We need a low mobile robot that drives under a storage rack, lifts it and carries it off. Our customers build warehouse systems and fit the robot into their own installations, with their own racks, docks and fleet software. We expect about 400 a year. It carries 600 kg and lifts it 60 mm, in under 4 seconds. The racks are 1 m square with stiff, flat steel bottoms 330 mm above the floor. They stand on four corner legs with 900 mm clear between them. The centre of gravity can be 0.8 m up and 100 mm off centre. A rack has to keep its heading while the robot turns beneath it, and the robot must turn on the spot within 1,100 mm.

It works indoors on dry, dusty concrete with ramps up to 5%. We need 2 m/s empty and 1.5 m/s loaded. Floor and racks carry code labels, and it has to stop within 10 mm of them. One charge should last 7.5 hours. The docks give 48 V packs 20 A, and it should be full again in under two hours.

People walk in these aisles, so it has to meet ISO 3691-4. If it dies under a rack, somebody must be able to push it out. The battery has to come out by hand without tools. Service shops lift the whole robot with a 250 kg hoist, so stay under that.

## Design

**What the rack asks for**

The rack bottom is at 330 mm. With the plate top at 300 mm lowered and 360 mm raised, the robot gets in with 30 mm to spare and the legs leave the floor by 30 mm. I take 950 x 650 mm for the body. The bumpers' corners then sweep a circle of 997 mm, and the rack's legs start at a radius of 636 mm.

My parts estimate is 193 kg, so the loaded robot is 793 kg. Pulling away at 1 m/s2 on a 5% ramp, with 1.5% rolling resistance, takes 793 + 389 + 117 = 1,300 N.

**Keeping the drive wheels on a ramp**

Two drive wheels in the middle and casters at both ends let the robot turn on the spot. On a rigid chassis this fails at the foot of a ramp. The front casters are 18 mm up, the rear ones are level, and the drive wheels hang 9 mm in the air. Springs on the drive wheels would need over 2 kN to grip with a full rack, which is more than the empty robot weighs.

So the chassis is two halves, hinged 80 mm ahead of the axle. The rear half carries the drive wheels and two casters, the front half carries two casters. The ramp's foot asks for atan(17.9 / 277.5) = 3.69 degrees, and buffers end the swing at 3.7.

The lift frame is pinned to the rear half at x -210 and stands on two swing links on the front half at x 320. It therefore bridges the hinge without locking it. The drive wheels bear 36% of the loaded weight, 2.8 kN.

Each wheel has a 750 W servo, a 15:1 hub reducer and a 160 mm polyurethane tread. Together they give 2 x 33 / 0.08 = 825 N continuously, against 506 N for a steady climb, and 1,875 N at peak. At 2 m/s the motor turns at 3,580 rpm, under its limit of 4,000. At 1.5 m/s loaded it turns at 2,690, under its rated 3,000.

**Lifting 60 mm in a flat space**

A scissor lift folded down to 10 degrees would need 6.5 / tan 10 = 37 kN from its actuator. Four bell cranks of 60 mm that swing 30 degrees either side of level give the same 60 mm without such a force. They sit on two 28 mm cross shafts, tie rods keep the shafts in step, and short links raise the lift plate. Two posts guide it.

One 750 W servo with a 125:1 reducer turns a crank, whose rod swings a lever on the front shaft. The moving weight is 659 kg, or 6.5 kN. At mid-stroke, the hardest point, the drive gives 243 N m / 0.0307 m = 7.9 kN.

The front shaft carries up to 303 N m to one side when the load lies 100 mm off centre. On the 20 mm core between its keyways that is 193 MPa, so the shafts are case-hardened 16MnCr5. A steel stop meets a lug on the crank about 1 mm past each end. Its two 8 mm dowels would see 79 MPa on average in an overrun, the worse one nearly twice that.

**Holding the rack's heading**

A motor at the turning centre would take the place of the camera that reads the rack's label. A toothed slewing ring leaves the centre open, and a 22-tooth pinion at its edge drives the 172 teeth. A 1 m square rack of 600 kg has about 100 kg m2, so 150 N m turns it up at 1.5 rad/s2. At 55 degrees a second the 400 W motor runs at 2,870 rpm.

The load plate is 9.5 mm steel, 900 x 560 mm, on two rails 110 mm apart.

**Skins over a hinge**

Each chassis half has its own shell. At the deck, 219 mm up, the full swing moves their edges by 10 mm, so the gap is 16 mm. The collars round the turntable stand higher, up to 275 mm, and have 21 mm. Nylon laps close both gaps from inside.

**Making 400 a year**

- The chassis halves are sand-cast ductile iron, with a 6 mm floor and ribs, 2 degrees of draft and raised pads, so that only the seats are milled.
- The mechanism is laser-cut plate with bored eyes, plus cranks milled from block. Plate varies in thickness, so every pin-jointed eye is faced to 18 mm.
- The shells and collars are thermoformed 3 mm ABS, which needs draft and rounded edges. Undercut wheel arches, recessed panels and the battery door are moulded separately.
- Laps, hoods and bumper caps are printed in nylon powder, which needs no moulds.

**Stopping, power and cables**

A safety scanner in front, two bumper edges and four stop buttons go to a safety controller. The scanner doesn't cover the rear, so reversing is held to 0.3 m/s. A carried rack juts 25 mm past the rear bumper and would hit a person first, so the rear needs a safety scanner too; its place is to be worked out. The drives brake at 1.9 m/s2, and at 1.4 in reverse, which from 0.3 m/s takes 32 mm. If the pack can't take the energy, a chopper puts it into a 0.82 ohm resistor: 57 V gives 4 kW.

Cables between the halves are tied 60 mm up on both sides of the hinge and bow over it, close to its axis at 64 mm, so they hardly stretch. Free loops follow the lift plate. The turntable has no wires.

**Building and servicing it**

The rear half is fitted out first, then the front half is pinned to it. The lift is built on a bench, where spigots and dowels align its frame, then lowered in and pinned. Shells, wheels, battery and load plate follow.

The battery slides out on the left behind a magnetic door, after one thumb screw. The power board's fuses are then within reach. A key switch opens the wheel brakes for pushing, and a service socket feeds it when the pack is flat.

**Check against the brief**

- 600 kg and 60 mm: the drive's force is met, 7.9 kN against 6.5. The load plate's bending stress and the shafts' fatigue at the keyways are still to be worked out.
- Lift under 4 s: met, 3 s at a mean 20 mm/s, under 1,200 motor rpm against 3,000.
- Under the racks: met, 300 mm lowered. The 30 mm under the legs shrinks by the plate's sag.
- Turning within 1,100 mm: met, 997 mm.
- Keeping the heading: torque suffices, as an off-centre load in a downhill stop takes 600 x 2.4 x 0.1 = 144 N m against a peak of 290; tracking is to be tested.
- High, off-centre loads: not met while the front casters are too weak for a hard stop; the rest is to be tested. I estimate that all casters stay down to 2.0 m/s2 with the load 100 mm off centre and 0.9 m up. Braking gives 1.9, but the motors could reach 2.4, so the drives must cap their forward push at 1,400 N, which isn't in the model yet. With a full rack that is 1.8 m/s2 at most, slope included, and still more than the 1,300 N for pulling away on a ramp. A 5% ramp adds 0.5, so a stop at 1.9 while reversing downhill could lift the front casters; the 1.4 in reverse makes 1.9 there.
- 5% ramps: to be tested. The swing has no real margin, and the front wheel arches come within about 1 mm of the tyres; they can touch if the buffers squash past 4.5 degrees. Both swing and arches must be widened.
- 2 and 1.5 m/s: met.
- Stopping within 10 mm: to be tested.
- 7.5 hours: to be tested. The 48 V, 24 Ah pack allows a mean of 154 W. Rolling loaded at 1.5 m/s takes 117 x 1.5 = 176 W, so the buyer must give the share of driving.
- Charging: 24 Ah / 20 A is 1.2 h plus the taper, to be tested.
- Customers' docks and fleet software: contact positions and interface are to be agreed with the buyer.
- ISO 3691-4: not met while the rear has no safety scanner. Its bumper stands out only 7 mm past the shell, against the 32 mm stop, so it must be deeper or reversing slower; the rest is to be assessed.
- Pushing it out: not met with the lift up. The rack then comes along, since the key switch opens only the wheel brakes. So the lift needs a hand drive that lowers it slowly without power, reached from beside the rack; it may cost an opening in the shell. With the lift down pushing is provided for, and the push is to be tested.
- Battery without tools: provided for. Whether the thumb screw's locking patch yields to the hand is to be tested.
- 250 kg hoist: met with the 193 kg estimate, by four M10 eyebolts. That leaves 57 kg.

Weak spots, all still open:

- Braking at 1.9 m/s2 needs 1.5 kN from wheels that carry 2.8 kN, a friction of 0.54, and more down a ramp or as weight shifts forward. Dust may not allow that, so the braking rate must come down to what tests on dusty concrete and ramps give, and the scanner's field and the 1.2 s after which the holding brakes close must lengthen to match.
- In such a stop, with the load 100 mm forward, each front caster sees 2.5 kN on a level floor, just over its rating of 250 kg; down a ramp it sees more. The front casters must be stronger, for a ramp load still to be worked out, and may be heavier. The present ones swivel close to the edges of the casting's openings, so whether stronger ones fit is to be checked, as is the rear casters' load in a reversing stop.
- Climbing a 10 mm step from rest with a full rack would take about 2.4 kN, more than the drives have. The buyer must say whether floors have such steps; if so, the steps must be ramped, as stronger drives would lack the grip.
- A rack that bears only on the load plate's ends would bend it by 5 mm or more. If such racks are in use, it must be stiffer.
- The castings' thick pads are fed through thinner walls and need risers and chills.

The model that follows has no rear safety scanner, no stronger casters, no hand drive for the lift, no wider swing and arches and no cap on the drives' push. These, the rear bumper and the braking rate hold up its release. Next:

1. Measure the grip with a full rack, then set braking and field.
2. Choose the casters and place the rear scanner.
3. Design the hand drive.
4. Widen the swing and the wheel arches, cap the push, and settle the rear bumper's depth or the reversing speed.

design.py (build123d, millimetres) builds the pieces and their assembly, and ends with product, the parts list, where each made piece names the folder of its shop programs. Its other words: bodies: what moves as one, the first standing still; joins: how the copies of a body hold; joints: a tree, each at 0 in the pose drawn; stops: copies that meet at the end of a range; loops: pins that close a linkage; couples: gears, screws, belts and cables; rolls: how it runs on the floor; cables: drawn only; order: each copy with the way it comes from, and how far; show: about six seconds of the product at work; along: threaded on before the wire is fixed; carries: the load of its use; yearly: how many are made in a year; spec: the ratings, loads, sizes and flows of such a product; drives: what moves each axis; tools: tool points with their payload. Part 1 of 5:

FILE: design.py
"""Warehouse lifting robot, 600 kg: two drive wheels under a hinged chassis, a crank lift of 60 mm and a turntable.

X points forward, Y to the left, Z up; the origin is on the floor between the drive wheels.
"""
import math
from functools import cache

from build123d import *


SIDES = (1, -1)  # left, right
FRONT, REAR = 1, -1
LENGTH, WIDTH, HEIGHT, CLEARANCE = 950, 650, 300, 20

# Shells
END, SIDE, BOW_R, CORNER_R = 468, 316, 750, 128  # the plan at the shells' foot
SILL, DRAFT, WALL = 53, 2.5, 3
SHELL_FOOT = SILL + 0.5
DECK = {FRONT: 210, REAR: 233}
SHOULDER, DECK_SIDE, EDGE_R = 23, 283, 9
RAMP = {FRONT: 80, REAR: 125}  # the deck falls between these distances from the axle
NOSE_TOP, NOSE_PLAN = 223, [(453, 70), (170, 212)]
NOSE_EDGE_R, NOSE_ROOT_R = 6, 2.5
SHELL_GAP, COLLAR_GAP = 16, 21
COLLAR_TOP, COLLAR_SIDE, COLLAR_DRAFT, COLLAR_GLUE = 275, 243, 1.5, 0.2
COLLAR_FOOT = {FRONT: DECK[FRONT] - WALL, REAR: 217}
COLLAR_CORNERS = {  # x, y, radius; the front lobe goes round the pinion
    FRONT: [(118, -COLLAR_SIDE, 50), (236, -181, 150), (236, 16, 8), (284, 28, 42), (284, 126, 42), (230, 140, 8), (213, 193, 90), (118, COLLAR_SIDE, 50)],
    REAR: [(-163, -COLLAR_SIDE, 40), (-362, -44, 40), (-362, 44, 40), (-163, COLLAR_SIDE, 40)],
}
LAP_X, LAP_Z, LAP_H, LAP_T, LAP_GAP = (-45, 32), 246, 56, 2, 2.5  # closes the collars' gap from inside
SEAM_LAP, SEAM_LAP_T, SEAM_PLAY = (-28, 34), 2.5, 2  # closes the shells' gap from inside: x from and to, its wall, its play under the rear shell
LID_EDGE, LID_GLUE = -235, 0.1  # the lid on the rear collar's tail ends under the load plate, however that is turned
ARCH_R, ARCH_LIP_R, ARCH_RIM_R, ARCH_RIM_Z, ARCH_Y, ARCH_SLOPE = 86.5, 92, 105, 88, 321, 2.6
DIMPLE_D, DIMPLE_FLOOR_D, DIMPLE_DEPTH = 24, 12, 3
SIDE_FIX = {FRONT: (186, 258), REAR: (-188, 258)}  # shell screws
END_FIX = {FRONT: (342, 62), REAR: (-402, 62)}
LONG_SPACER, SHORT_SPACER = 170, 35
SIDE_STOP, DISH_D, DISH_HOLE, DISH_DEPTH = (145, 154), 57, 52, 19
LIGHT = {FRONT: (380, 123, 100, 12, 91.5), REAR: (-375.5, 86, 82, 15, 0)}  # x, z, length, width, angle
MOULD_DRAFT, LIGHT_ROOT, DOOR_ROOT = 0.7, {FRONT: 268, REAR: 230}, 228  # roots: the y from which the draft runs
DOOR, DOOR_LEDGE = (-412, -228, 112, 226), (-384, -241, 112, 214)  # x from, x to, z from, z to
DOOR_GRIP_X, DOOR_GRIP_R = -326, 10
GRIP_RELIEF, GRIP_RELIEF_R = 6, 8  # deepens the door's notch into the shell, for a fingertip
MAGNET_D, MAGNET_T, MAGNET_X, MAGNET_Z = 6, 2, (-234.5, -397), (130, 190)
PANELS = {  # seen from outside at the front: y, z, width, height, corner radius, depth
    "Stop panel": (158, 154, 136, 56, 11, 24),
    "Button panel": (-158, 154, 136, 56, 11, 24),
    "Camera bezel": (0, 105, 78, 38, 18, 18),
    "Rear stop panel": (155, 157, 134, 62, 7, 24),
    "Screen panel": (-155, 151, 134, 72, 5, 16),
    "Charge panel": (0, 147, 104, 50, 7, 9),
}
PANELS_AT = {FRONT: ["Stop panel", "Button panel", "Camera bezel"], REAR: ["Rear stop panel", "Screen panel", "Charge panel"]}
PANEL_WALL, PANEL_FLOOR, PANEL_FLANGE, BUTTON_PITCH, BUTTON_HOLE = 2, 2.5, 6, 44, 22.5  # 22 mm controls to IEC 60947-5-1
SCREEN_FIX, DEPTH_CAMERA_FIX, CONTACT_Y, CONTACT_FIX = 45, 22, 24, 12
CONTACT_T, CONTACT_POST, LUG_T, LUG_REACH = 6.35, 8, 1.2, 20
PANEL_HOLES = {  # d, across, up
    "Stop panel": [(BUTTON_HOLE, k * BUTTON_PITCH, 0) for k in (-1, 0, 1)],
    "Button panel": [(BUTTON_HOLE, k * BUTTON_PITCH, 0) for k in (-1, 0, 1)],
    "Camera bezel": [(14, 0, 0)] + [(3.4, side * DEPTH_CAMERA_FIX, 0) for side in SIDES],
    "Rear stop panel": [(BUTTON_HOLE, k * BUTTON_PITCH, 0) for k in (-1, 0, 1)],  # brake release and service socket beside the stop button
    "Screen panel": [(14, 0, 0)] + [(3.4, side * SCREEN_FIX, 0) for side in SIDES],
    "Charge panel": [(4.5 if way else 11, side * CONTACT_Y + way * CONTACT_FIX, 0) for side in SIDES for way in (-1, 0, 1)],
}
STATUS_WINDOW, STATUS_R = (201, 42, 14), 5  # z, width, height, before the scanner's display
BUMPER_H, BUMPER_START, CAP_LENGTH, CAP_SCREW_X, BUMPER_LEAD, LEAD_HOLE = 10, 274, 36, 257, (272.5, 33), 7
SCANNER_X, SCANNER_D, SCANNER_TOP, LIDAR_X, LIDAR_D, LIDAR_TOP = 408, 75, 265, -416, 48, 269

# Wheels and casters
WHEEL_D, WHEEL_W, TRACK, HUB_D, HUB_BORE, HUB_WEB = 160, 50, 590, 136, 112, 14
AXLE_Z = WHEEL_D / 2
RIDGE_D, RIDGE_W, FLUTES, FLUTE_D, FLUTE_DEPTH = 145, 45, 18, 15.875, 2.5  # the ridge locks the tread sideways, its flutes against turning
WHEEL_PCD, WHEEL_PILOT, WHEEL_RATIO = 65, 40, 15
CASTER_X, CASTER_Y, TRAIL, CASTER_D, CASTER_W, CASTER_H = 377.5, 83.5, 20, 75, 63, 103
CASTER_PLATE, CASTER_HOLES, CASTER_PLATE_T, CASTER_WASHER_T = (80, 100), (60, 80), 7, 1.6

# Chassis but for its rim
FLOOR, PAD, RIM, RIB, RIB_TOP, CAST_DRAFT = CLEARANCE + 6, 34, 6, 6, 48, 2
RIM_INSET = (3, 0.5)  # from the shells' plan, at the rim's foot and top
SHELL_LUG, SHELL_LUG_TOP, SHELL_LUG_GAP, SHELL_LUG_LEAD = (6, 12), 64, 1.5, 2  # lugs inside the rim back the shells' foot
SHELL_LUG_X, BOW_LUG_ANGLE = (110, 186, 250, 310, 400), 9.5
TALL_LUG, TALL_LUG_TOP, TALL_LUG_X = (10, 10), 106, SHELL_LUG_X[1::2]  # two flank the safety board, up to its height
CHASSIS_EDGE = {FRONT: 110, REAR: 104}  # x of the edges that face each other
WELL_Y = {FRONT: 273, REAR: 267}
CASTER_ROOM, CAMERA_WINDOW, SPEAKER_WINDOW = 70, 76, 40
BRIDGE_SIZE, BRIDGE_T, BRIDGE_POSTS = (108, 370), 7.94, (24, 168)
BRIDGE_TOP = CASTER_H + BRIDGE_T
BRACKET_Y, BRACKET_T, BRACKET_BOLTS, BRACKET_DOWELS, BOLT_SEAT = 240, 25.4, (-93, -74, 74, 93), (-60, 60), 72
NOSE_D, REDUCER_HOLES, REDUCER_FLANGE = 84, (92, 56), 14
DOWEL_D, DOWEL_SLIP, DOWEL_L, DOWEL_IN, DOWEL_DEPTH = 6, 6.02, 20, 11, 11  # pressed into the one piece, a slip fit in the other
DOWEL_SEAT, DOWEL_SLOT = DOWEL_IN + 2, 8  # depth of a blind hole that one is pressed into; length of a slot that takes up the error of a long pitch
PIVOT_X, PIVOT_SWING, ARM_BOLTS, ARM_DOWELS = 80, 3.7, (120, 182), (134, 168)  # the swing takes the foot and the crest of a 5% ramp
# The load rocks backward about the lift's rear pins, and forward about the front casters. With 600 kg 0.9 m above the floor all casters stay down
# to 3.1 m/s2 backward and 3.4 forward, and to 2.0 and 2.5 with the load 100 mm off centre; brakes and quick stop give 1.9, the quick stop 1.4 in reverse. The drive wheels bear 36% of the weight.
SUPPORT_X = {FRONT: 320, REAR: -210}
STOP_X, STOP_Y, STOP_BOLTS, STOP_T, BUFFER_D, BUFFER_T, STOP_POST_D = 160, 100, (62, 86), 19.05, 28, 8, 14
STOP_GAP = (STOP_X + BUFFER_D / 2 - PIVOT_X) * math.tan(math.radians(PIVOT_SWING))
STOP_Z = round(PAD + BUFFER_T + STOP_GAP, 1)
STOP_POST_H, STOP_HEAD_T, STOP_EYE_D = 2 * (STOP_Z - PAD) + STOP_T, 4, STOP_POST_D + 4
ARM_HEEL, ARM_TOE = ARM_BOLTS[0] - PIVOT_X - 9, ARM_BOLTS[1] - PIVOT_X + 12
CLAMP_HOLES = {FRONT: [(135, 40), (240, -262), (300, 70), (380, 225), (385, -200)], REAR: [(x, side * y) for x, y in ((82, 40), (-70, 130), (-150, 286), (-381, 220)) for side in SIDES]}  # drains
CROSSING_X, CROSSING_Z, CROSSING_RISE = {FRONT: 130, REAR: 60}, 60, 25  # where cables are tied, and how steeply they bow over the hinge
CROSSINGS = {"converter": 138, "trunk": 126, "lift drive": 74, "turn drive": 62, "floor camera": 16, "rear lidar": -16, "power switch": -54, "screen": -66}  # y
TIED = {REAR: CROSSINGS, FRONT: CROSSINGS | {"zero switch": 48, "rack camera": 34}}  # two more come down from the lift plate

# Pin joints
PLATE, PIN_D, PIN_HEAD_D, PIN_HEAD_T, EYE_R = 19.05, 20, 25, 3, 18
EYE_W, SPOT_D = 18, 38  # plate varies in thickness, so every eye and every pin's seat is faced to this width
PIN_PRESS, PIN_SLIP = 0.04, -0.03  # a pressed pin is tight only under its head; the rest, like the whole of a frame pin, is f7
BUSH_OD, BUSH_FLANGE, PLAY = 23, 1.5, 0.3  # ISO 3547 flanged bush
STEP = EYE_W / 2 + BUSH_FLANGE + PLAY  # from an eye's middle to the face beside it
PIN_GRIP = EYE_W + 2 * STEP
CLIP_GROOVE, CLIP_SLOT, CLIP_T, PIN_TIP = 19, 1.3, 1.2, 4  # DIN 471 for a 20 mm shaft
CLEVIS_GAP, CLEVIS_W, CLEVIS_FOOT, CLEVIS_HOLES, CLEVIS_H = 2 * STEP, PIN_GRIP - 0.1, (40, 80, 10), (24, 60), 30
CLEVIS_R, CLEVIS_LEAD, PIVOT_Z = 12, 1, PAD + CLEVIS_H

# Lift
STROKE, LIFT_Z, LIFT_T, LIFT_RATIO = 60, 222, 12.7, 125
SHAFT_X, SHAFT_Z, SHAFT_D = {FRONT: 186, REAR: -82}, 155, 28
NEEDLE_SEAT, NEEDLE_W, NEEDLE_SQUEEZE, NEEDLE_PLAY = 34.98, 20, 0.06, 0.03  # the N6 seat of HK2820; the cup is made oversize and takes its size from it
CRANK_R, CRANK_T, HUB_R, TIE_R, TIE_EYE_R, TIE_ANGLE = 60, 25.4, 27, 39, 16, 105
CRANK_ANGLE = 180 + math.degrees(math.asin(STROKE / 2 / CRANK_R))
TIE_LENGTH, TIE_WAIST = SHAFT_X[FRONT] - SHAFT_X[REAR], 10
LEVER_R, LEVER_T, LEVER_ANGLE, THROW, ROD_LENGTH = 60, 31.75, -82, 30.5, 90
FLANGE_D, FLANGE_PCD, FLANGE_PILOT, FLANGE_DEPTH = 80, 60, 25, 16  # the lift reducer's output flange, with eight M8
DRIVE_LUG_R, DRIVE_LUG_ROOT, DRIVE_TURN = 52, 5, (10, -164)  # the drive crank meets its stop at these angles, about 1 mm past the ends of the stroke and short of both dead centres
CRANK_STOP, CRANK_STOP_R = (13, 122), (41.5, 60)
STOP_DOWEL, STOP_DOWEL_SLIP, STOP_DOWEL_ANGLES = (8, 20), 8.03, (45, 90)  # between the stop's screws; they take the 7.9 kN of an overrun in shear
VANE_R, VANE_TIP_R, VANE_T, SWITCH_HOLE = 42, 49, 12.7, 12.5  # for M12 proximity switches
VANE_LEAD = math.degrees(math.asin(SWITCH_HOLE / 2 / VANE_R))  # at each end of the stroke the vane has left one switch's whole face
KEY_W, KEY_H, KEY_L, KEY_SEAT, KEYWAY_TO = 8, 7, 32, 4, 17.3  # DIN 6885 A 8 x 7
TURN_KEY = (5, 9.3)  # DIN 6885 5 x 5: width, and the keyway's floor from the axis
LINK_Y, SIDE_Y, SPINE_Y, SWING_LINK = 162, 198, -45, 100
SWING_Y = SIDE_Y + EYE_W / 2 + STEP
CRANK_Y = LINK_Y - STEP - CRANK_T / 2
TIE_Y = CRANK_Y - CRANK_T / 2 - STEP
LEVER_Y = SPINE_Y + PLATE / 2 + 1.2 + LEVER_T / 2
DRIVE_Y = LEVER_Y + (LEVER_T - CRANK_T) / 2
FLANGE_Z = DRIVE_Y - CRANK_T / 2 - SPINE_Y + PLATE / 2  # from the reducer's mounting face
ROD_Y = LEVER_Y + LEVER_T / 2 + STEP
VANE_Y = SPINE_Y + PLATE / 2 + 7 + VANE_T / 2
BASE_W, SHAFT_LENGTH, SHAFT_LEAD = 2 * SIDE_Y - PLATE, 2 * (SIDE_Y + NEEDLE_W + 1) - PLATE, 0.4
SLEEVE_D, SLEEVE_BORE, SLEEVE_L = 44, SHAFT_D + 0.25, BASE_W / 2 - CRANK_Y - CRANK_T / 2 - 0.1
GEARMOTOR, LIFT_BODY_D, LIFT_PILOT, LIFT_PCD, LIFT_REDUCER_L = (255, 92), 115, 88, 104, 100
BEAM, BEAM_X, BEAM_Z, BEAM_SCREWS = 44.45, -193, 182, 22
STAY_X, STAY_Z, STAY_D, STAY_THREAD = {1: 45, -1: 80}, 152, 25.4, 22
STAY_SEAT, STAY_SPIGOT, STAY_LEAD = 16, (15.98, 18), 1  # H7 seats, bored with the bearing seats; the spigots' diameter and length
SPINE_CLAMP_HOLES = [(-135, 168), (130, 140)]  # hold the spine while it is milled
POST_Y, POST_D, POST_COLLAR_D, POST_SPIGOT_D, GUIDE_OD, GUIDE_FLANGE, OVERTRAVEL = 140, 25, 36, 20, 32, 4, 3
POST_FOOT = BEAM_Z - BEAM / 2 - STROKE - OVERTRAVEL
WASHER_D, WASHER_T = 40, 4.76
CRANK_GUARD_R, CRANK_GUARD_H, CRANK_GUARD_OPEN, CRANK_GUARD_LUG_R, CRANK_GUARD_LUGS = 56.5, 62.5, (122, 232), 62, (-15, -60)  # the open sector lets the rod through

# Turntable and load plate
LOAD_PLATE, LOAD_T, LOAD_CORNER_R, SIGHT_D = (900, 560), 9.53, 130, 60
EYEBOLT_D, EYEBOLT_SQUARE = 10, (240, 240)  # threads for four DIN 580 M10 eyebolts, by which the robot is hoisted or towed
RAIL_X, RAIL, RAIL_SCREWS, RAIL_HOLE = 55, (7.938, 144, 9.525), (-64, -32, 0, 32, 64), 5.3
RAIL_DOWEL, RAIL_DOWEL_Y, RAIL_DOWEL_IN, RAIL_DOWEL_HOLE, PLATE_DOWEL_DEPTH = (4, 24), 48, 8, 4.2, 5.5
GUARD_D, GUARD_T, TABLE_HUB_D = 334, 1.52, 194
MODULE, RING_TEETH, PINION_TEETH, PINION_W, BACKLASH, PINION_ANGLE, TURN_RATIO = 2.5, 172, 22, 22, 0.25, 15, 40
RING_BORE, RACE_D, RING_H, RING_STEP, INNER_PCD, OUTER_PCD, RING_BOLTS = 340, 381, 20, 2.5, 359, 402, 8
DISC_D, DISC_T, DISC_PILOT, HUB_SPIGOT, TABLE_HUB_PCD, ZERO_R, CABLE_HOLE = 422, 9.53, 80, 6, 160, 130, (14, (45, 0))
HOOD_R, HOOD_WALL, HOOD_H, HOOD_LUG_R, HOOD_LUG_ANGLE = 33.2, 2, 36, 37, 118
TURN_PILOT, TURN_PCD, TURN_SHAFT_D, TURN_REDUCER_L = 40, 52, 14, 78
LIFT_TOP = LIFT_Z + LIFT_T
DISC_Z = LIFT_TOP + RING_STEP + RING_H
RAIL_Z = HEIGHT - LOAD_T - RAIL[2]
TABLE_HUB_T = RAIL_Z - GUARD_T - DISC_Z - DISC_T

# Motors: frame, spigot, bolt circle, screw, shaft, key, length
SERVO_750 = (80, 70, 90, 6, 19, 6, 140)
SERVO_400 = (60, 50, 70, 5, 14, 5, 100)
WHEEL_REDUCER_L, MOTOR_FLANGE, INPUT_WALL, INPUT_SCREW_Z = 44, 10, 7, 17

# Electrics
SHEET, TRAY_T, BEND_R = 2.66, 4.76, 3
BATTERY, BATTERY_X, BATTERY_END, BATTERY_LEAD, BATTERY_PLAY = (137, 500, 97), -311.5, -235, 5, 1.5  # four rows of fifteen 32700 cells, with the protection above them
BATTERY_FIX = [(-350, 20), (-350, -20), (-268, 134), (-268, -BRIDGE_POSTS[1])]  # two on the caster bridge, two on bosses
TRAY_SIDE, TRAY_END, TRAY_TONGUE, SOCKET_Z, SOCKET_FIX, SOCKET_HOLE = 26, 62, 80, 38, 28, 30
FUSE_WINDOW, FUSE_WINDOW_Y = (112, 86), 208  # in the tray's floor, between the pack's runners: with the pack out, every fuse of the power board is reached through the door
POLES, POLE_D, POLE_L, SOCKET_BOSS, SOCKET_DEPTH = [(7, -2), (-7, -2)], 6, 26, 8, 22
PACK_NOSE, SOCKET_PLAY, FUNNEL = (36, 14, 14), 0.6, 3  # the bent tray only leads the pack to the funnel, which centres it
LATCH_Y, LATCH_TONGUE, LATCH_NUT_HOLE, LATCH_SCREW_L = BATTERY_END + BATTERY[1] + 16, (40, 12), 8.7, 12  # for a self-clinching M6 nut
MOUNT = {FRONT: (376, 88, 74), REAR: (-407, 40, 74)}  # lidar mounts: x, length, half span
MOUNT_FOOT, MOUNT_FIX_X, MOUNT_FIX_Y = 24, (342, 407), 89
SCANNER_FIX, LIDAR_FIX, COMPUTER_FIX = [(x, y) for x in (364, 408) for y in (-36, 36)], [(-412, -16), (-412, 16)], [(CASTER_X, -60), (CASTER_X, 60)]
TRAY = {FRONT: [(200, 104), (312, 104), (312, 174), (298, 174), (298, 303), (200, 303)], REAR: [(-289, -148), (-117, -148), (-117, 148), (-232, 148), (-232, 120), (-289, 120)]}
TRAY_FIX = {FRONT: [(232, 181), (268, 181), (232, 297), (268, 297)], REAR: [(-281, -140), (-281, 108), (-170, -140), (-170, 140)]}
TRAY_Z = {FRONT: RIB_TOP + 2, REAR: PAD}  # the front tray bridges a rib
TRAY_TOP = {end: z + TRAY_T for end, z in TRAY_Z.items()}
DRIVES = {"left": (-138, 62, 90), "right": (-138, -62, 270), "turn": (256, 122, 0), "lift": (256, 156, 0)}  # x, y, turn
DRIVE_SIZE, DRIVE_FIX, DRIVE_SOCKETS, SOCKET_H = (88, 32, 52), 50, {"supply": -32, "bus": -11, "encoder": 11, "motor": 32}, 7
BOARD_T, BOARD_SPACER, BOARD_AT = 1.6, {FRONT: 50, REAR: 10}, {"Power board": REAR, "Safety board": FRONT}
BOARD_SEAT = {FRONT: TRAY_TOP[FRONT], REAR: 42}  # the safety board stands over the safety controller, the power board on bosses just inside the battery door
BOARDS = {"Power board": (-289, 223, 100, 150), "Safety board": (250, 241, 92, 122)}  # x, y, length, width
BOARD_Z = {name: BOARD_SEAT[end] + BOARD_SPACER[end] for name, end in BOARD_AT.items()}
SOCKETS = {  # where the plugs and studs sit, from each board's middle
    "Power board": {
        "battery minus": (-32, -65), "battery plus": (-32, -44), "contactor in": (-11, -65), "contactor out": (12, -65),
        "charge": (-43, 17), "charge contactor": (-43, -2), "hand charger": (-44, -24), "converter": (-12, 29), "chopper": (7, -42),
        "right drive": (43, -46), "lift drive": (43, -28), "turn drive": (43, -10), "left drive": (43, 8),
        "trunk": (26, 48), "right bus": (40, 26), "left bus": (31, 68), "top switch": (17, 68), "bottom switch": (6, 68), "coil": (-6, 68), "chopper ready": (-18, 68), "charge coil": (-30, 68),
        "bumper": (-44, 57), "shell": (-28, 54), "battery data": (-43, 44),
    },
    "Safety board": {
        "supply": (-38, -18), "trunk": (-12, -17), "turn bus": (16, -17), "lift bus": (34, -17), "controller": (-39, 12), "zero switch": (-39, 38),
        "computer": (38, -3), "scanner": (40, 13), "speaker": (41, 25), "bumper": (41, 34), "shell": (29, 52),
    },
}
CONTROLLER_SIZE, CONTROLLER_FIX = (76, 100, 46), 56
CONTACTOR, CHARGE_CONTACTOR, CONVERTER, CHOPPER, UNIT_FIX, UNIT_SOCKET = (-248, 50), (-381, 220), (-222, -20), (-222, -95), 34, 12
CHOPPER_SIZE, CHOPPER_SOCKETS = (58, 50, 20), {"resistor": -19, "ready": 0, "supply": 19}
RESISTOR, RESISTOR_SIZE, RESISTOR_FIX = (-322, -236), (84, 46, 30), 48  # the braking resistor lies on a milled pad, and the casting takes its heat
SHELL_SOCKET, SHELL_SOCKET_FIX, SHELL_SOCKET_SIZE = {FRONT: (380, 225), REAR: (-205, 285)}, 22, (32, 32, 24)  # one for each shell; the rear one is reached through the battery door
SHELL_PLUG_D, SHELL_PLUG_L, SHELL_THREAD_D, SHELL_THREAD_L = 32, 46, 27, 10
JUNCTION, JUNCTION_SIZE = {FRONT: (240, 250), REAR: (-406, 114)}, (56, 36, 16)  # bonded under each deck, it gathers that shell's leads into one loom
CONTACTOR_SIZE, CONVERTER_SIZE, SPEAKER_SIZE, COMPUTER_SIZE = (42, 42, 40), (58, 50, 26), (54, 54, 24), (96, 106, 40)
SCANNER_BODY, SCANNER_SETBACK, LIDAR_BODY, CAMERA_BODY, CONTROL_DEPTH, SWITCH_LENGTH = (86, 98), 11, 50, (44, 46, 20), 22, 42
SPEAKER, STRAP = (146, -260), (0, 48)
CAMERA_POST, CAMERA_PLATE_Z, CAMERA_FIX = 52, 100, 18
CLIP_DROP, CLIP_RUNS = 9, {"zero switch": (15, (-70, 20, 75)), "rack camera": (0, (75,))}  # y and x of the clips under the lift plate's spoke

# Threads and screw heads: d -> pitch, clearance hole, cap head, hexagon key
THREADS = {3: (0.5, 3.4, 5.5, 2.5), 4: (0.7, 4.5, 7, 3), 5: (0.8, 5.5, 8.5, 4), 6: (1, 6.6, 10, 5), 8: (1.25, 9, 13, 6), 10: (1.5, 11, 16, 8)}
COUNTERSINK = 2.24  # ISO 10642, times d
UP, DOWN = (0, 0, 1), (0, 0, -1)
ON_FLOOR = (Align.CENTER, Align.CENTER, Align.MIN)
HANGING = (Align.CENTER, Align.CENTER, Align.MAX)


# ---------------------------------------------------------------- places

def tan(degrees):
    return math.tan(math.radians(degrees))


def polar(r, degrees, centre=(0, 0)):
    return (centre[0] + r * math.cos(math.radians(degrees)), centre[1] + r * math.sin(math.radians(degrees)))


def circle_of(d, count, start=0, centre=(0, 0)):
    return [polar(d / 2, start + 360 * k / count, centre) for k in range(count)]


def corners(size, centre=(0, 0)):
    return [(centre[0] + a * size[0] / 2, centre[1] + b * size[1] / 2) for a in SIDES for b in SIDES]


def heading(a, b):
    return math.degrees(math.atan2(b[1] - a[1], b[0] - a[0]))


def clevis_screws(places):
    return [p for place in places for p in corners(CLEVIS_HOLES, place)]


def clevis_dowels(places):
    return [p for place in places for p in circle_of(CLEVIS_HOLES[0], 2, 0, place)]


def facing(point, way):
    return Plane(origin=point, z_dir=way).location


def upright(xz, y, turn=0):
    """A flat piece stood in the plane of the side: its X turned so far up from forward, its Z to the right."""
    return Pos(xz[0], y, xz[1]) * Rot(90, 0, 0) * Rot(0, 0, turn)


def outboard(side, y):
    """On the drive axle, Z pointing out of that side, Y up."""
    return Rot(0, 0, 90 + 90 * side) * upright((0, AXLE_Z), -y)


def at_end(end):
    return Rot(0, 0, 90 - 90 * end)


def on_wall(x, side, z, inset=0):
    """On a shell's side wall or corner, Z along its outward normal."""
    centre_x, centre_y = corner_centre(END, SIDE, BOW_R, CORNER_R)
    r = CORNER_R - (z - SILL) * tan(DRAFT) - inset
    along = max(abs(x) - centre_x, 0) * math.copysign(1, x)
    across = math.sqrt(r * r - along * along)
    return facing((x, side * (centre_y + across), z), (along / r, side * across / r, tan(DRAFT)))


def on_rim(x, side, z):
    slope = (RIM_INSET[0] - RIM_INSET[1]) / (SILL - CLEARANCE)
    return Plane((x, side * (SIDE - RIM_INSET[0] + (z - CLEARANCE) * slope), z), (-math.copysign(1, x), 0, 0), (0, side, -slope)).location


def panel_floor(name):
    """The floor of a recessed panel, square to the bowed wall."""
    y, z, _, _, _, depth = PANELS[name]
    r = BOW_R - (z - SILL) * tan(DRAFT)
    x = math.sqrt(r * r - y * y)
    return Plane((END - BOW_R + x - depth, y, z), (-y, x, 0), (x, y, 0)).location


def in_panel(name, across=0, up=0, out=0):
    return at_end(FRONT if name in PANELS_AT[FRONT] else REAR) * panel_floor(name) * Pos(across, up, out)


def shell_lugs(end):
    """Each lug of a chassis half: its place with X toward the shell, its size and its height."""
    lugs = []
    for side in SIDES:
        for x in SHELL_LUG_X:
            size, top = (TALL_LUG, TALL_LUG_TOP) if (end, side) == (FRONT, 1) and x in TALL_LUG_X else (SHELL_LUG, SHELL_LUG_TOP)
            wall = Plane(on_wall(end * x, side, top, WALL + SHELL_LUG_GAP + size[0] / 2))
            lugs.append((Pos(wall.origin.X, wall.origin.Y) * Rot(0, 0, heading((0, 0), tuple(wall.z_dir))), size, top))
        r = BOW_R - (SHELL_LUG_TOP - SILL) * tan(DRAFT) - WALL - SHELL_LUG_GAP - SHELL_LUG[0] / 2
        lugs.append((at_end(end) * Pos(END - BOW_R, 0) * Rot(0, 0, side * BOW_LUG_ANGLE) * Pos(r, 0), SHELL_LUG, SHELL_LUG_TOP))
    return lugs


FLUTE_CENTRES = circle_of(RIDGE_D + FLUTE_D - 2 * FLUTE_DEPTH, FLUTES)
SHAFT = {end: (SHAFT_X[end], SHAFT_Z) for end in (FRONT, REAR)}
CRANK_PIN = {end: polar(CRANK_R, CRANK_ANGLE, SHAFT[end]) for end in SHAFT}
TIE_PIN = {end: polar(TIE_R, TIE_ANGLE, SHAFT[end]) for end in SHAFT}
LIFT_PIN = {end: (CRANK_PIN[end][0], LIFT_Z - CLEVIS_H) for end in SHAFT}
LINK_LENGTH = LIFT_PIN[FRONT][1] - CRANK_PIN[FRONT][1]
LEVER_PIN = polar(LEVER_R, LEVER_ANGLE, SHAFT[FRONT])
LEVER_REACH = math.dist(LEVER_PIN, GEARMOTOR)
THROW_ANGLE = heading(GEARMOTOR, LEVER_PIN) + math.degrees(math.acos((LEVER_REACH ** 2 + THROW ** 2 - ROD_LENGTH ** 2) / (2 * LEVER_REACH * THROW)))
THROW_PIN = polar(THROW, THROW_ANGLE, GEARMOTOR)
DRIVE_LUG = [(stop - THROW_ANGLE - turn + 180) % 360 - 180 for stop, turn in zip(CRANK_STOP, DRIVE_TURN)]  # its flanks, from the crank's pin
FLANGE_FIX = circle_of(FLANGE_PCD, 8)[1:]  # the crank's pin stands in the place of the eighth
LIFT_THREADS = circle_of(LIFT_PCD, 8, 22.5)
LIFT_FIX = [(GEARMOTOR[0] + x, GEARMOTOR[1] + z) for x, z in LIFT_THREADS]
CRANK_STOP_FIX = LIFT_FIX[:3]
STOP_DOWELS = [polar(LIFT_PCD / 2, angle) for angle in STOP_DOWEL_ANGLES]
STOP_DOWEL_FIX = [(GEARMOTOR[0] + x, GEARMOTOR[1] + z) for x, z in STOP_DOWELS]
PIVOT, BASE_PIN = (PIVOT_X, PIVOT_Z), (SUPPORT_X[REAR], PIVOT_Z)
SWING_FOOT, SWING_HEAD = (SUPPORT_X[FRONT], PIVOT_Z), (SUPPORT_X[FRONT], PIVOT_Z + SWING_LINK)
LIFT_SWITCHES = [polar(VANE_R, way * (CRANK_ANGLE - 180), SHAFT[REAR]) for way in (1, -1)]
BEAM_HOLES = [BEAM_Z + way * BEAM_SCREWS / 2 for way in (1, -1)]
SIDE_PLATE_HOLES, BEAM_DOWEL = [(BEAM_X, z) for z in BEAM_HOLES], (BEAM_X, BEAM_Z)
STAYS = {side: (x, STAY_Z) for side, x in STAY_X.items()}
PINION = polar(MODULE * (RING_TEETH + PINION_TEETH) / 2, PINION_ANGLE)
HOOD_FIX = [polar(HOOD_LUG_R, PINION_ANGLE + side * HOOD_LUG_ANGLE, PINION) for side in SIDES]
CRANK_GUARD_FIX = [polar(CRANK_GUARD_LUG_R, angle, GEARMOTOR) for angle in CRANK_GUARD_LUGS]
TIE_POSTS = {end: [(x, y) for y in TIED[end].values()] for end, x in CROSSING_X.items()}
CASTERS = [(end * CASTER_X, side * CASTER_Y) for end in (FRONT, REAR) for side in SIDES]
FRAME_CLEVISES = {REAR: [(x, side * SIDE_Y) for x in (PIVOT_X, SUPPORT_X[REAR]) for side in SIDES], FRONT: [(SUPPORT_X[FRONT], side * SWING_Y) for side in SIDES]}
LIFT_CLEVISES = [(LIFT_PIN[end][0], side * LINK_Y) for end in (FRONT, REAR) for side in SIDES]
BRIDGE_FIX = corners((2 * BRIDGE_POSTS[0], 2 * BRIDGE_POSTS[1]))
BRACKET_FIX = [(x, side * (BRACKET_Y + BRACKET_T / 2)) for side in SIDES for x in BRACKET_BOLTS]
ARM_FIX = [(x, side * SIDE_Y) for side in SIDES for x in ARM_BOLTS]
STOP_FIX = [(x, side * STOP_Y) for side in SIDES for x in STOP_BOLTS]
CHASSIS_DOWELS = {
    REAR: clevis_dowels(FRAME_CLEVISES[REAR]) + [(x, side * (BRACKET_Y + BRACKET_T / 2)) for side in SIDES for x in BRACKET_DOWELS],
    FRONT: clevis_dowels(FRAME_CLEVISES[FRONT]) + [(x, side * SIDE_Y) for side in SIDES for x in ARM_DOWELS],
}
RAIL_FIX = [(side * RAIL_X, y) for side in SIDES for y in RAIL_SCREWS]
RAIL_DOWELS = corners((2 * RAIL_X, 2 * RAIL_DOWEL_Y))
RING_DOWELS = circle_of(INNER_PCD, 2)
EYEBOLTS = corners(EYEBOLT_SQUARE)
SPEAKER_FIX = circle_of(2 * UNIT_FIX, 2, 90, SPEAKER)
CHARGE_CONTACTOR_FIX = circle_of(2 * UNIT_FIX, 2, 90, CHARGE_CONTACTOR)
RESISTOR_HOLES = circle_of(2 * RESISTOR_FIX, 2, 90, RESISTOR)
ALONG_WALL = {FRONT: 90, REAR: 0}
SHELL_SOCKET_HOLES = {end: circle_of(2 * SHELL_SOCKET_FIX, 2, ALONG_WALL[end], point) for end, point in SHELL_SOCKET.items()}
CONTROLLER_HOLES = circle_of(2 * CONTROLLER_FIX, 2, 90, BOARDS["Safety board"][:2])
DRIVE_HOLES = [p for x, y, turn in DRIVES.values() for p in circle_of(2 * DRIVE_FIX, 2, turn, (x, y))]
UNIT_HOLES = [p for unit in (CONTACTOR, CONVERTER, CHOPPER) for p in circle_of(2 * UNIT_FIX, 2, 0, unit)]
BOARD_HOLES = {name: corners((length - 10, width - 10), (x, y)) for name, (x, y, length, width) in BOARDS.items()}
BOARD_ACCESS = (-BOARD_HOLES["Power board"][3][0] - CASTER_X, -BOARD_HOLES["Power board"][3][1])  # in the caster bridge, over the board's screw
SHELL_FIX = {end: [(x, side * y, top - DIMPLE_DEPTH) for (x, y), top in ((SIDE_FIX[end], DECK[end]), (END_FIX[end], max(DECK[end], NOSE_TOP))) for side in SIDES] for end in (FRONT, REAR)}
SPACER_BOSS = {end: SHELL_FIX[end][0][2] - WALL - LONG_SPACER for end in SHELL_FIX}
MOUNT_TOP = {end: SHELL_FIX[end][2][2] - WALL - SHORT_SPACER for end in SHELL_FIX}


# ---------------------------------------------------------------- features that many pieces share

def at(points, z):
    return Locations(*[(x, y, z) for x, y in points])


def through(d, points, top=500):
    with at(points, top):
        Cylinder(d / 2, 1000, align=HANGING, mode=Mode.SUBTRACT)


def recess(d, depth, places):
    with Locations(*places):
        Cylinder(d / 2, depth, align=HANGING, mode=Mode.SUBTRACT)


def tapped(d, depth, places):
    """Blind threads, with the core hole three pitches deeper."""
    pitch = THREADS[d][0]
    recess(d, depth, places)
    recess(round(d - pitch + 0.01, 1), depth + 3 * pitch, places)


def dowel_holes(places):
    recess(DOWEL_SLIP, DOWEL_DEPTH, places)


def dowel_slot(point):
    """Along X: the dowel in it only keeps the piece from turning about its other seat."""
    with BuildSketch() as slot:
        with Locations(point):
            SlotOverall(DOWEL_SLOT, DOWEL_SLIP)
    extrude(slot.sketch, amount=PLATE, both=True, mode=Mode.SUBTRACT)


def countersunk(d, points, top):
    through(THREADS[d][1], points)
    with at(points, top):
        Cone(0, COUNTERSINK * d / 2 + 0.1, COUNTERSINK * d / 2 + 0.1, align=HANGING, mode=Mode.SUBTRACT)


def counterbored(d, points, top):
    through(THREADS[d][1], points)
    recess(THREADS[d][2] + 1.3, d + 0.3, [(x, y, top) for x, y in points])


def seat(d, points, *mouths):
    """Bores that something is pressed or slid into, with a lead-in at each mouth (z, way)."""
    through(d, points)
    for z, way in mouths:
        with Locations(*[facing((x, y, z), way) for x, y in points]):
            Cone(d / 2, d / 2 + 0.4, 0.4, align=HANGING, mode=Mode.SUBTRACT)


def spot_faced(points):
    """Brings a plate to the eyes' width from both sides."""
    recess(SPOT_D, (PLATE - EYE_W) / 2, [facing((x, y, z), way) for x, y in points for z, way in faces_of(PLATE)])


def bushed_eyes(points):
    spot_faced(points)
    seat(BUSH_OD, points, *faces_of(EYE_W))


def sector(r, start, end):
    with BuildSketch() as shape:
        with BuildLine():
            Polyline(polar(r, end), (0, 0), polar(r, start))
            ThreePointArc(polar(r, start), polar(r, (start + end) / 2), polar(r, end))
        make_face()
    return shape.sketch


def turned(*profile, mode=Mode.ADD):
    """Revolves a closed outline of (radius, z) about Z."""
    with BuildSketch(Plane.XZ) as half:
        Polygon(*profile, align=None)
    revolve(half.sketch, Axis.Z, mode=mode)


def rounded(points):
    """A polygon of (x, y, corner radius)."""
    with BuildSketch() as shape:
        Polygon(*[p[:2] for p in points], align=None)
        for x, y, r in points:
            if r:
                fillet(shape.vertices().sort_by_distance((x, y, 0))[0], r)
    return shape.sketch


def arm(a, ra, b, rb):
    """Two discs and the web between their common tangents."""
    lean = math.degrees(math.acos((ra - rb) / math.dist(a, b)))
    way = heading(a, b)
    with BuildSketch() as shape:
        with BuildLine():
            ThreePointArc(polar(ra, way + lean, a), polar(-ra, way, a), polar(ra, way - lean, a))
            Line(polar(ra, way - lean, a), polar(rb, way - lean, b))
            ThreePointArc(polar(rb, way - lean, b), polar(rb, way, b), polar(rb, way + lean, b))
            Line(polar(rb, way + lean, b), polar(ra, way + lean, a))
        make_face()
    return shape.sketch


def faces_of(thickness):
    return (thickness / 2, UP), (-thickness / 2, DOWN)


# ---------------------------------------------------------------- skin

def corner_centre(end, side, bow_r, corner_r):
    return end - bow_r + math.sqrt((bow_r - corner_r) ** 2 - (side - corner_r) ** 2), side - corner_r


def plan(end, side, bow_r, corner_r, z, start):
    """One end of the body at height z, from x = start: straight sides, round corners and a bow."""
    x, y = corner_centre(end, side, bow_r, corner_r)
    bow_x, bow_y = polar(corner_r, heading((end - bow_r, 0), (x, y)), (x, y))
    with BuildSketch(Plane.XY.offset(z)) as outline:
        with BuildLine():
            Polyline((x, side), (start, side), (start, -side), (x, -side))
            RadiusArc((x, -side), (bow_x, -bow_y), -corner_r)
            ThreePointArc((bow_x, -bow_y), (end, 0), (bow_x, bow_y))
            RadiusArc((bow_x, bow_y), (x, side), -corner_r)
        make_face()
    return outline.sketch


def inset_plan(inset, z, start):
    return plan(END - inset, SIDE - inset, BOW_R - inset, CORNER_R - inset, z, start)


def wall_plan(inset, z, start):
    return inset_plan(inset + (z - SILL) * tan(DRAFT), z, start)


def edges_at(part, z, start):
    return [e for e in part.edges() if all(abs(e.position_at(t).Z - z) < 0.01 for t in (0.3, 0.7)) and e.center().X > start + 1]


@cache
def walls(inset):
    """All within the drafted walls of the front end, so far under their surface."""
    with BuildPart() as body:
        loft([wall_plan(inset, z, 0) for z in (SILL, DECK[REAR])], ruled=True)
    return body.part


@cache
def body_end(end, inset, foot):
    """The body beyond the ramp: walls, a bevelled shoulder that flattens out toward the nose, and the deck."""
    start, deck = RAMP[end], DECK[end] - inset
    knee = DECK[end] - SHOULDER - inset * (0.66 if end == FRONT else 0.34)
    with BuildPart() as body:
        loft([wall_plan(inset, foot, start), wall_plan(inset, knee, start)], ruled=True)
        if end == FRONT:
            crown = plan(420 - 0.3 * inset, 296 - 0.55 * inset, 700, 122, DECK[end] - 10 - 0.9 * inset, start)
            loft([wall_plan(inset, knee, start), crown, plan(366, DECK_SIDE - 0.35 * inset, 650, 122, deck, start)])
        else:
            loft([wall_plan(inset, knee, start), plan(454 - 0.65 * inset, DECK_SIDE - 0.3 * inset, 740, 112 - 0.5 * inset, deck, start)], ruled=True)
        for z in (knee, deck):
            fillet(edges_at(body.part, z, start), EDGE_R - inset)
    return body.part.rotate(Axis.Z, 90 - 90 * end)


@cache
def wedged_nose(inset, foot):
    """The front end with the raised wedge that carries the scanner."""
    (tip_x, tip_y), (root_x, root_y) = NOSE_PLAN
    outline = rounded([(tip_x, -tip_y, 15), (tip_x, tip_y, 15), (root_x, root_y, 10), (root_x, -root_y, 10)])
    sections = []
    for z in (170, NOSE_TOP - inset):
        with BuildSketch(Plane.XY.offset(z)) as section:
            add(outline)
            offset(amount=(NOSE_TOP + 1 - z) * tan(DRAFT) - inset)
        sections.append(section.sketch)
    with BuildPart() as wedge:
        loft(sections, ruled=True)
        fillet(wedge.faces().sort_by(Axis.Z)[-1].edges(), NOSE_EDGE_R - 0.8 * inset)
    nose = body_end(FRONT, inset, foot)
    with BuildPart() as body:
        add([nose, wedge.part])
        fillet(new_edges(nose, wedge.part, combined=body.part), NOSE_ROOT_R + inset)
    return body.part


@cache
def ramp(inset, foot=SHELL_FOOT - 10):
    """The body between its two ends."""
    tail, nose = body_end(REAR, inset, foot), body_end(FRONT, inset, foot)
    with BuildPart() as body:
        loft([tail.faces().sort_by(Axis.X)[-1], nose.faces().sort_by(Axis.X)[0]], ruled=True)
    return body.part


@cache
def skin(end, inset, foot=SHELL_FOOT - 10):
    """One half of the body as a solid, so far under its surface, with the whole ramp and the dimples for the screws."""
    middle, beyond = ramp(inset, foot), wedged_nose(inset, foot) if end == FRONT else body_end(REAR, inset, foot)
    with BuildPart() as body:
        add(middle)
        add(beyond)
        with Locations(*[(x, y, z - inset) for x, y, z in SHELL_FIX[end]]):
            Cone(DIMPLE_FLOOR_D / 2 + 0.45 * inset, DIMPLE_D - DIMPLE_FLOOR_D / 2 + 0.45 * inset, 2 * DIMPLE_DEPTH, align=ON_FLOOR, mode=Mode.SUBTRACT)
    return body.part


def well(end, grow, z=0, start=-20):
    """The plan of a collar half, grown all round."""
    points = [(end * start, -COLLAR_SIDE, 0), *COLLAR_CORNERS[end], (end * start, COLLAR_SIDE, 0)]
    outline = rounded(points[::end])
    with BuildSketch(Plane.XY.offset(z)) as grown:
        add(outline)
        if grow:
            offset(amount=grow, kind=Kind.INTERSECTION)
    return grown.sketch


@cache
def collar_body(end, inset, foot, top):
    with BuildPart() as body:
        loft([well(end, -inset - (z - COLLAR_FOOT[end]) * tan(COLLAR_DRAFT), z) for z in (foot, top)], ruled=True)
    return body.part


def light_slot(end, grow=0):
    x, z, length, width, angle = LIGHT[end]
    with BuildSketch() as slot:
        with Locations((x, z)):
            SlotOverall(length + 2 * grow, width + 2 * grow, rotation=angle)
    return slot.sketch


def door_outline(size, grow=0):
    x0, x1, z0, z1 = size
    with BuildSketch() as outline:
        with Locations(((x0 + x1) / 2, (z0 + z1) / 2)):
            RectangleRounded(x1 - x0 + 2 * grow, z1 - z0 + 2 * grow, 5 + grow)
    return outline.sketch


def door_opening(size, grow=0):
    """With the relief under the door's notch."""
    outline = door_outline(size, grow)
    with BuildSketch() as opening:
        add(outline)
        with Locations((DOOR_GRIP_X, size[2] - GRIP_RELIEF + GRIP_RELIEF_R)):
            Circle(GRIP_RELIEF_R + grow)
    return opening.sketch


def panel_window(name, grow=0):
    y, z, width, height, r, _ = PANELS[name]
    with BuildSketch() as window:
        with Locations((y, z)):
            RectangleRounded(width + 2 * grow, height + 2 * grow, r + grow)
    return window.sketch


def side_windows(end, side):
    """The openings in one side of a shell, as x and z."""
    shapes = [light_slot(end)] + ([door_opening(DOOR)] if (end, side) == (REAR, 1) else [])
    with BuildSketch() as windows:
        add(shapes)
        with Locations((0, AXLE_Z)):
            Circle(ARCH_R)
        if end == FRONT:
            with Locations(SIDE_STOP):
                Circle(DISH_HOLE / 2)
    return windows.sketch


def end_windows(end):
    """The openings in the end of a shell, seen from outside."""
    shapes = [panel_window(name) for name in PANELS_AT[end]]
    with BuildSketch() as windows:
        add(shapes)
        if end == FRONT:
            with Locations((0, STATUS_WINDOW[0])):
                RectangleRounded(*STATUS_WINDOW[1:], STATUS_R)
    return windows.sketch


def deck_windows(end):
    opening = well(end, COLLAR_GLUE)
    with BuildSketch() as windows:
        add(opening)
        with Locations((SCANNER_X if end == FRONT else LIDAR_X, 0)):
            Circle((SCANNER_D if end == FRONT else LIDAR_D) / 2 + 1.5)
    return windows.sketch


def from_side(sketch, side):
    extrude(Plane.XZ.offset(-side * 215) * sketch, amount=115, dir=(0, side, 0), mode=Mode.SUBTRACT)


def from_end(sketch, end=FRONT, x0=400, x1=480, mode=Mode.SUBTRACT):
    extrude(at_end(end) * (Plane.YZ.offset(x0) * sketch), amount=x1 - x0, dir=(end, 0, 0), mode=mode)


def keep_end(end, gap):
    split(bisect_by=Plane((end * gap / 2, 0, 0), z_dir=(end, 0, 0)))


@cache
def shell_blank(end):
    """A shell as it comes off the forming tool."""
    outer, inner = skin(end, 0, SHELL_FOOT), skin(end, WALL)
    with BuildPart() as shell:
        add(outer)
        add(inner, mode=Mode.SUBTRACT)
        keep_end(end, SHELL_GAP)
    return shell.part


def shell(end):
    blank = shell_blank(end)
    with BuildPart() as piece:
        add(blank)
        extrude(Pos(0, 0, 190) * deck_windows(end), amount=60, dir=UP, mode=Mode.SUBTRACT)
        through(THREADS[5][1], [p[:2] for p in SHELL_FIX[end]])
        from_end(end_windows(end), end, 420)
        for side in SIDES:
            from_side(side_windows(end, side), side)
    return piece.part


def make_front_shell():
    return shell(FRONT)


def make_rear_shell():
    return shell(REAR)


def collar(end):
    foot = COLLAR_FOOT[end]
    with BuildPart() as piece:
        add(collar_body(end, 0, foot, COLLAR_TOP))
        add(collar_body(end, WALL, foot - 10, COLLAR_TOP + 10), mode=Mode.SUBTRACT)
        keep_end(end, COLLAR_GAP)
    return piece.part


def make_front_collar():
    return collar(FRONT)


def make_rear_collar():
    return collar(REAR)


def make_collar_lap():
    """Bonded inside the rear collar, it reaches past the seam and stands clear of the front collar; Z points inward."""
    (back, tip), edge, face = LAP_X, -COLLAR_GAP / 2, LAP_GAP + LAP_T
    with BuildPart() as piece:
        with BuildSketch(Plane.XZ):
            Polygon((back, 0), (edge, 0), (edge, LAP_GAP), (tip, LAP_GAP), (tip, face), (edge - face, face), (edge - 2 * face, LAP_T), (back, LAP_T), align=None)
        extrude(amount=LAP_H / 2, both=True)
    return piece.part

def lap_place(side):
    y = COLLAR_SIDE - WALL - (LAP_Z - COLLAR_FOOT[REAR]) * tan(COLLAR_DRAFT)
    return Plane((0, side * y, LAP_Z), (1, 0, 0), (0, -side, -tan(COLLAR_DRAFT))).location


def swung_edge(inset):
    """The body's section at the rear shell's edge, so far under its surface, turned both ways about the chassis pivot."""
    axis, middle = Axis((PIVOT_X, 0, PIVOT_Z), (0, 1, 0)), ramp(inset)
    with BuildPart() as tail:
        add(middle)
        keep_end(REAR, SHELL_GAP)
        split(bisect_by=Plane.XY.offset(WHEEL_D - 40))
    with BuildPart() as body:
        revolve(tail.faces().sort_by(Axis.X)[-1].rotate(axis, -15), axis, 50)
    return body.part


@cache
def seam_lap():
    """Bonded inside the front shell, on the left. Its tongue floors the seam and curves about the pivot, so it keeps its play under the rear shell through the whole swing."""
    under = WALL + SEAM_PLAY + SEAM_LAP_T
    outer, inner, back, face = ramp(WALL), ramp(under), swung_edge(WALL + SEAM_PLAY), swung_edge(under)
    with BuildPart() as beyond_tongue:
        with Locations((SHELL_GAP / 2, 0, 0)):
            Box(100, 2 * WIDTH, HEIGHT, align=(Align.MAX, Align.CENTER, Align.MIN))
        add(back, mode=Mode.SUBTRACT)
    with BuildPart() as hollow:
        add(inner)
        add(face, mode=Mode.INTERSECT)
    with BuildPart() as piece:
        with Locations((SEAM_LAP[0], COLLAR_SIDE + 1, WHEEL_D + 5)):
            Box(SEAM_LAP[1] - SEAM_LAP[0], SIDE - COLLAR_SIDE, DECK[REAR] - WHEEL_D, align=Align.MIN)
        add(outer, mode=Mode.INTERSECT)
        add([beyond_tongue.part, hollow.part], mode=Mode.SUBTRACT)
        with Locations((0, SIDE, AXLE_Z)):
            Cylinder(ARCH_R + 1.5, 100, rotation=(90, 0, 0), mode=Mode.SUBTRACT)
    return piece.part


def make_left_seam_lap():
    return seam_lap()


def make_right_seam_lap():
    return mirror(seam_lap(), Plane.XZ)


def make_collar_lid():
    """Keeps drips and fingers from the battery and the power board."""
    outline = well(REAR, -WALL - LID_GLUE - (COLLAR_TOP - COLLAR_FOOT[REAR]) * tan(COLLAR_DRAFT))
    with BuildPart() as piece:
        extrude(outline, amount=WALL, dir=UP)
        split(bisect_by=Plane.YZ.offset(LID_EDGE), keep=Keep.BOTTOM)
    return piece.part


def make_status_pane():
    _, width, height = STATUS_WINDOW
    with BuildPart() as piece:
        extrude(rectangle((0, 0), (width, height), STATUS_R, 0, -COLLAR_GLUE), amount=WALL)
    return piece.part


def pane_place():
    z = STATUS_WINDOW[0]
    return Plane((NOSE_PLAN[0][0] - WALL + (NOSE_TOP + 1 - z) * tan(DRAFT), 0, z), (0, 1, 0), (1, 0, 0)).location


def arch_wall(side):
    return Plane((0, side * (SIDE - (ARCH_RIM_Z - SILL) * tan(DRAFT)), ARCH_RIM_Z), (1, 0, 0), (0, side, tan(DRAFT)))


def flare(side, bore, under=0):
    """The cone round a wheel, outside a drafted bore, so far under its surface."""
    root, lip = SIDE - 12, ARCH_Y - under
    outline = [(bore, root), (ARCH_LIP_R + (lip - 0.7 - root) * ARCH_SLOPE, root), (ARCH_LIP_R, lip - 0.7), (bore + 0.3, lip)]
    with BuildPart() as body:
        with BuildSketch(Plane.XY.offset(AXLE_Z)):
            Polygon(*[(r, side * y) for r, y in outline[::side]], align=None)
        revolve(axis=Axis((0, 0, AXLE_Z), (0, 1, 0)))
    return body.part


def arch_body(side, bore, under, rim_r):
    cone = flare(side, bore, under)
    with BuildPart() as body:
        add(cone)
        with Locations(facing((0, side * (SIDE - 14), ARCH_RIM_Z), (0, side, 0))):
            Cone(rim_r + 0.2, rim_r - 0.2, 22, align=ON_FLOOR, mode=Mode.INTERSECT)
    return body.part


def arch_hollow(side):
    return arch_body(side, ARCH_R + 2, 2.4, ARCH_RIM_R - 4)


def arch(side):
    """A quarter of the wheel arch's flare, ahead of the axle; it is undercut, so it can't be formed with the shell."""
    wall, body, hollow = arch_wall(side), arch_body(side, ARCH_R - 0.1, 0, ARCH_RIM_R), arch_hollow(side)
    with BuildPart() as piece:
        add(body)
        add(hollow, mode=Mode.SUBTRACT)
        split(bisect_by=wall)
        for (x, z), (ahead, up) in (((SHELL_GAP / 2, 0), (1, 0)), ((0, SHELL_FOOT), (0, 1))):
            split(bisect_by=Plane((x, wall.origin.Y, z), z_dir=(ahead, -side * tan(MOULD_DRAFT), up)))
    return piece.part


def make_left_arch():
    return arch(1)


def make_right_arch():
    return arch(-1)


def panel_prism(name, grow):
    """A panel's outline, drafted toward the inside."""
    with BuildPart() as prism:
        loft([Plane.YZ.offset(x) * panel_window(name, grow - (END - x) * tan(MOULD_DRAFT)) for x in (END - 85, END + 2)], ruled=True)
    return prism.part


def panel_pocket(name):
    prism = panel_prism(name, -PANEL_WALL)
    with BuildPart() as pocket:
        add(prism)
        split(bisect_by=Plane(panel_floor(name)))
    return pocket.part


def panel_blank(name):
    """A pocket that fills its window from inside, flush with the wall, and is bonded by a flange behind it."""
    prism, pocket, end = panel_prism(name, 0), panel_pocket(name), FRONT if name in PANELS_AT[FRONT] else REAR
    with BuildPart() as flange:
        from_end(panel_window(name, PANEL_FLANGE), mode=Mode.ADD)
        add(walls(WALL), mode=Mode.INTERSECT)
        add(walls(WALL + PANEL_WALL), mode=Mode.SUBTRACT)
        split(bisect_by=Plane.XY.offset(DECK[end] - SHOULDER - EDGE_R), keep=Keep.BOTTOM)
    with BuildPart() as piece:
        add(prism)
        split(bisect_by=Plane(panel_floor(name)).offset(-PANEL_FLOOR))
        add(walls(0), mode=Mode.INTERSECT)
        add(flange.part)
        add(pocket, mode=Mode.SUBTRACT)
    return piece.part


def panel(name):
    blank = panel_blank(name)
    with BuildPart() as piece:
        add(blank)
        for d, across, up in PANEL_HOLES[name]:
            recess(d, PANEL_FLOOR + 2, [panel_floor(name) * Pos(across, up, 1)])
    return piece.part


def make_stop_panel():
    return panel("Stop panel")


def make_button_panel():
    return panel("Button panel")


def make_rear_stop_panel():
    return panel("Rear stop panel")


def make_screen_panel():
    return panel("Screen panel")


def make_camera_bezel():
    return panel("Camera bezel")


def make_charge_panel():
    return panel("Charge panel")


def make_charge_contact():
    """Two screws hold it to the panel; the current leaves by a brass post in its middle, so no plastic is in that joint."""
    with BuildPart() as piece:
        with BuildSketch():
            RectangleRounded(36, 32, 4)
        extrude(amount=CONTACT_T)
        through(4, circle_of(2 * CONTACT_FIX, 2))
        through(5, [(0, 0)])
    return piece.part


def magnet_places():
    return [on_wall(x, 1, z, WALL) for x in MAGNET_X for z in MAGNET_Z]


def magnet_pockets(way):
    """Sunk from the side into the door (1) or its frame (-1); wider where the wall runs aslant."""
    with BuildPart() as pockets:
        for place in magnet_places():
            floor = Plane(place).offset(way * MAGNET_T)
            with BuildSketch(floor):
                Circle(MAGNET_D / 2 + 0.2 + MAGNET_T * math.tan(math.acos(floor.z_dir.Y)))
            extrude(amount=2 * MAGNET_T + 1, dir=(0, -way, 0))
    return pockets.part


def side_prism(outline, root, side=1, way=1):
    """A body from y = root out through the side, that narrows outward (way 1) or inward; outline gives its section, grown by so much."""
    with BuildPart() as prism:
        loft([Plane.XZ.offset(-side * y) * outline(-way * (y - root) * tan(MOULD_DRAFT)) for y in (root, SIDE + 2)], ruled=True)
    return prism.part


def make_battery_door():
    outer, inner, pockets = body_end(REAR, 0, SHELL_FOOT), body_end(REAR, WALL, SHELL_FOOT - 10), magnet_pockets(1)
    prism = side_prism(lambda grow: door_outline(DOOR, grow - 0.2), DOOR_ROOT)
    with BuildPart() as piece:
        add(prism)
        add(outer, mode=Mode.INTERSECT)
        add(inner, mode=Mode.SUBTRACT)
        with Locations(facing((DOOR_GRIP_X, SIDE - 20, DOOR[2]), (0, 1, 0))):
            Cone(DOOR_GRIP_R - 0.2, DOOR_GRIP_R + 0.2, 22, align=ON_FLOOR, mode=Mode.SUBTRACT)
        add(pockets, mode=Mode.SUBTRACT)
    return piece.part


def make_door_frame():
    """The ledge behind the door's opening"""
    outer, inner, pockets = body_end(REAR, WALL, SHELL_FOOT - 10), body_end(REAR, 2 * WALL + 0.2, SHELL_FOOT - 20), magnet_pockets(-1)
    x0, x1, z0, _ = DOOR
    prism = side_prism(lambda grow: door_outline((x0, x1, z0 - GRIP_RELIEF, DOOR_LEDGE[3]), grow + 6), DOOR_ROOT - 15, way=-1)
    opening = side_prism(lambda grow: door_opening(DOOR_LEDGE, grow + 0.8), DOOR_ROOT)
    with BuildPart() as piece:
        add(prism)
        add(outer, mode=Mode.INTERSECT)
        add(inner, mode=Mode.SUBTRACT)
        add(opening, mode=Mode.SUBTRACT)
        add(pockets, mode=Mode.SUBTRACT)
    return piece.part


def light_layer(end, side, grow, outer, inner):
    """What lies between two depths under the wall, within a light's outline."""
    prism = side_prism(lambda more: light_slot(end, grow + more), LIGHT_ROOT[end], side)
    with BuildPart() as layer:
        add(prism)
        add(at_end(end) * walls(outer), mode=Mode.INTERSECT)
        add(at_end(end) * walls(inner), mode=Mode.SUBTRACT)
    return layer.part


def lens_hollow(end, side):
    return light_layer(end, side, -1.8, 1.5, WALL + 3)


def lens(end, side):
    """A hollow plug that fills the slot, and a flange that is bonded behind the wall."""
    plug, flange, hollow = light_layer(end, side, 0, -0.3, WALL + 1), light_layer(end, side, 4, WALL, WALL + 1.5), lens_hollow(end, side)
    with BuildPart() as piece:
        add([plug, flange])
        add(hollow, mode=Mode.SUBTRACT)
    return piece.part


def light_strip(end, side):
    return light_layer(end, side, 2, WALL + 1.5, WALL + 4.5)


def make_front_left_lens():
    return lens(FRONT, 1)


def make_front_right_lens():
    return lens(FRONT, -1)


def make_rear_left_lens():
    return lens(REAR, 1)


def make_rear_right_lens():
    return lens(REAR, -1)


def dish_outside():
    return [(0, -DISH_DEPTH - 2), (19, -DISH_DEPTH - 2), (DISH_HOLE / 2 - 0.3, 0)]


def make_stop_dish():
    with BuildPart() as piece:
        turned(*dish_outside(), (DISH_D / 2, 0), (DISH_D / 2 - 0.3, 1.5), (DISH_HOLE / 2 - 1.9, 1.5), (17.5, -DISH_DEPTH), (0, -DISH_DEPTH))
        through(BUTTON_HOLE, [(0, 0)])
    return piece.part
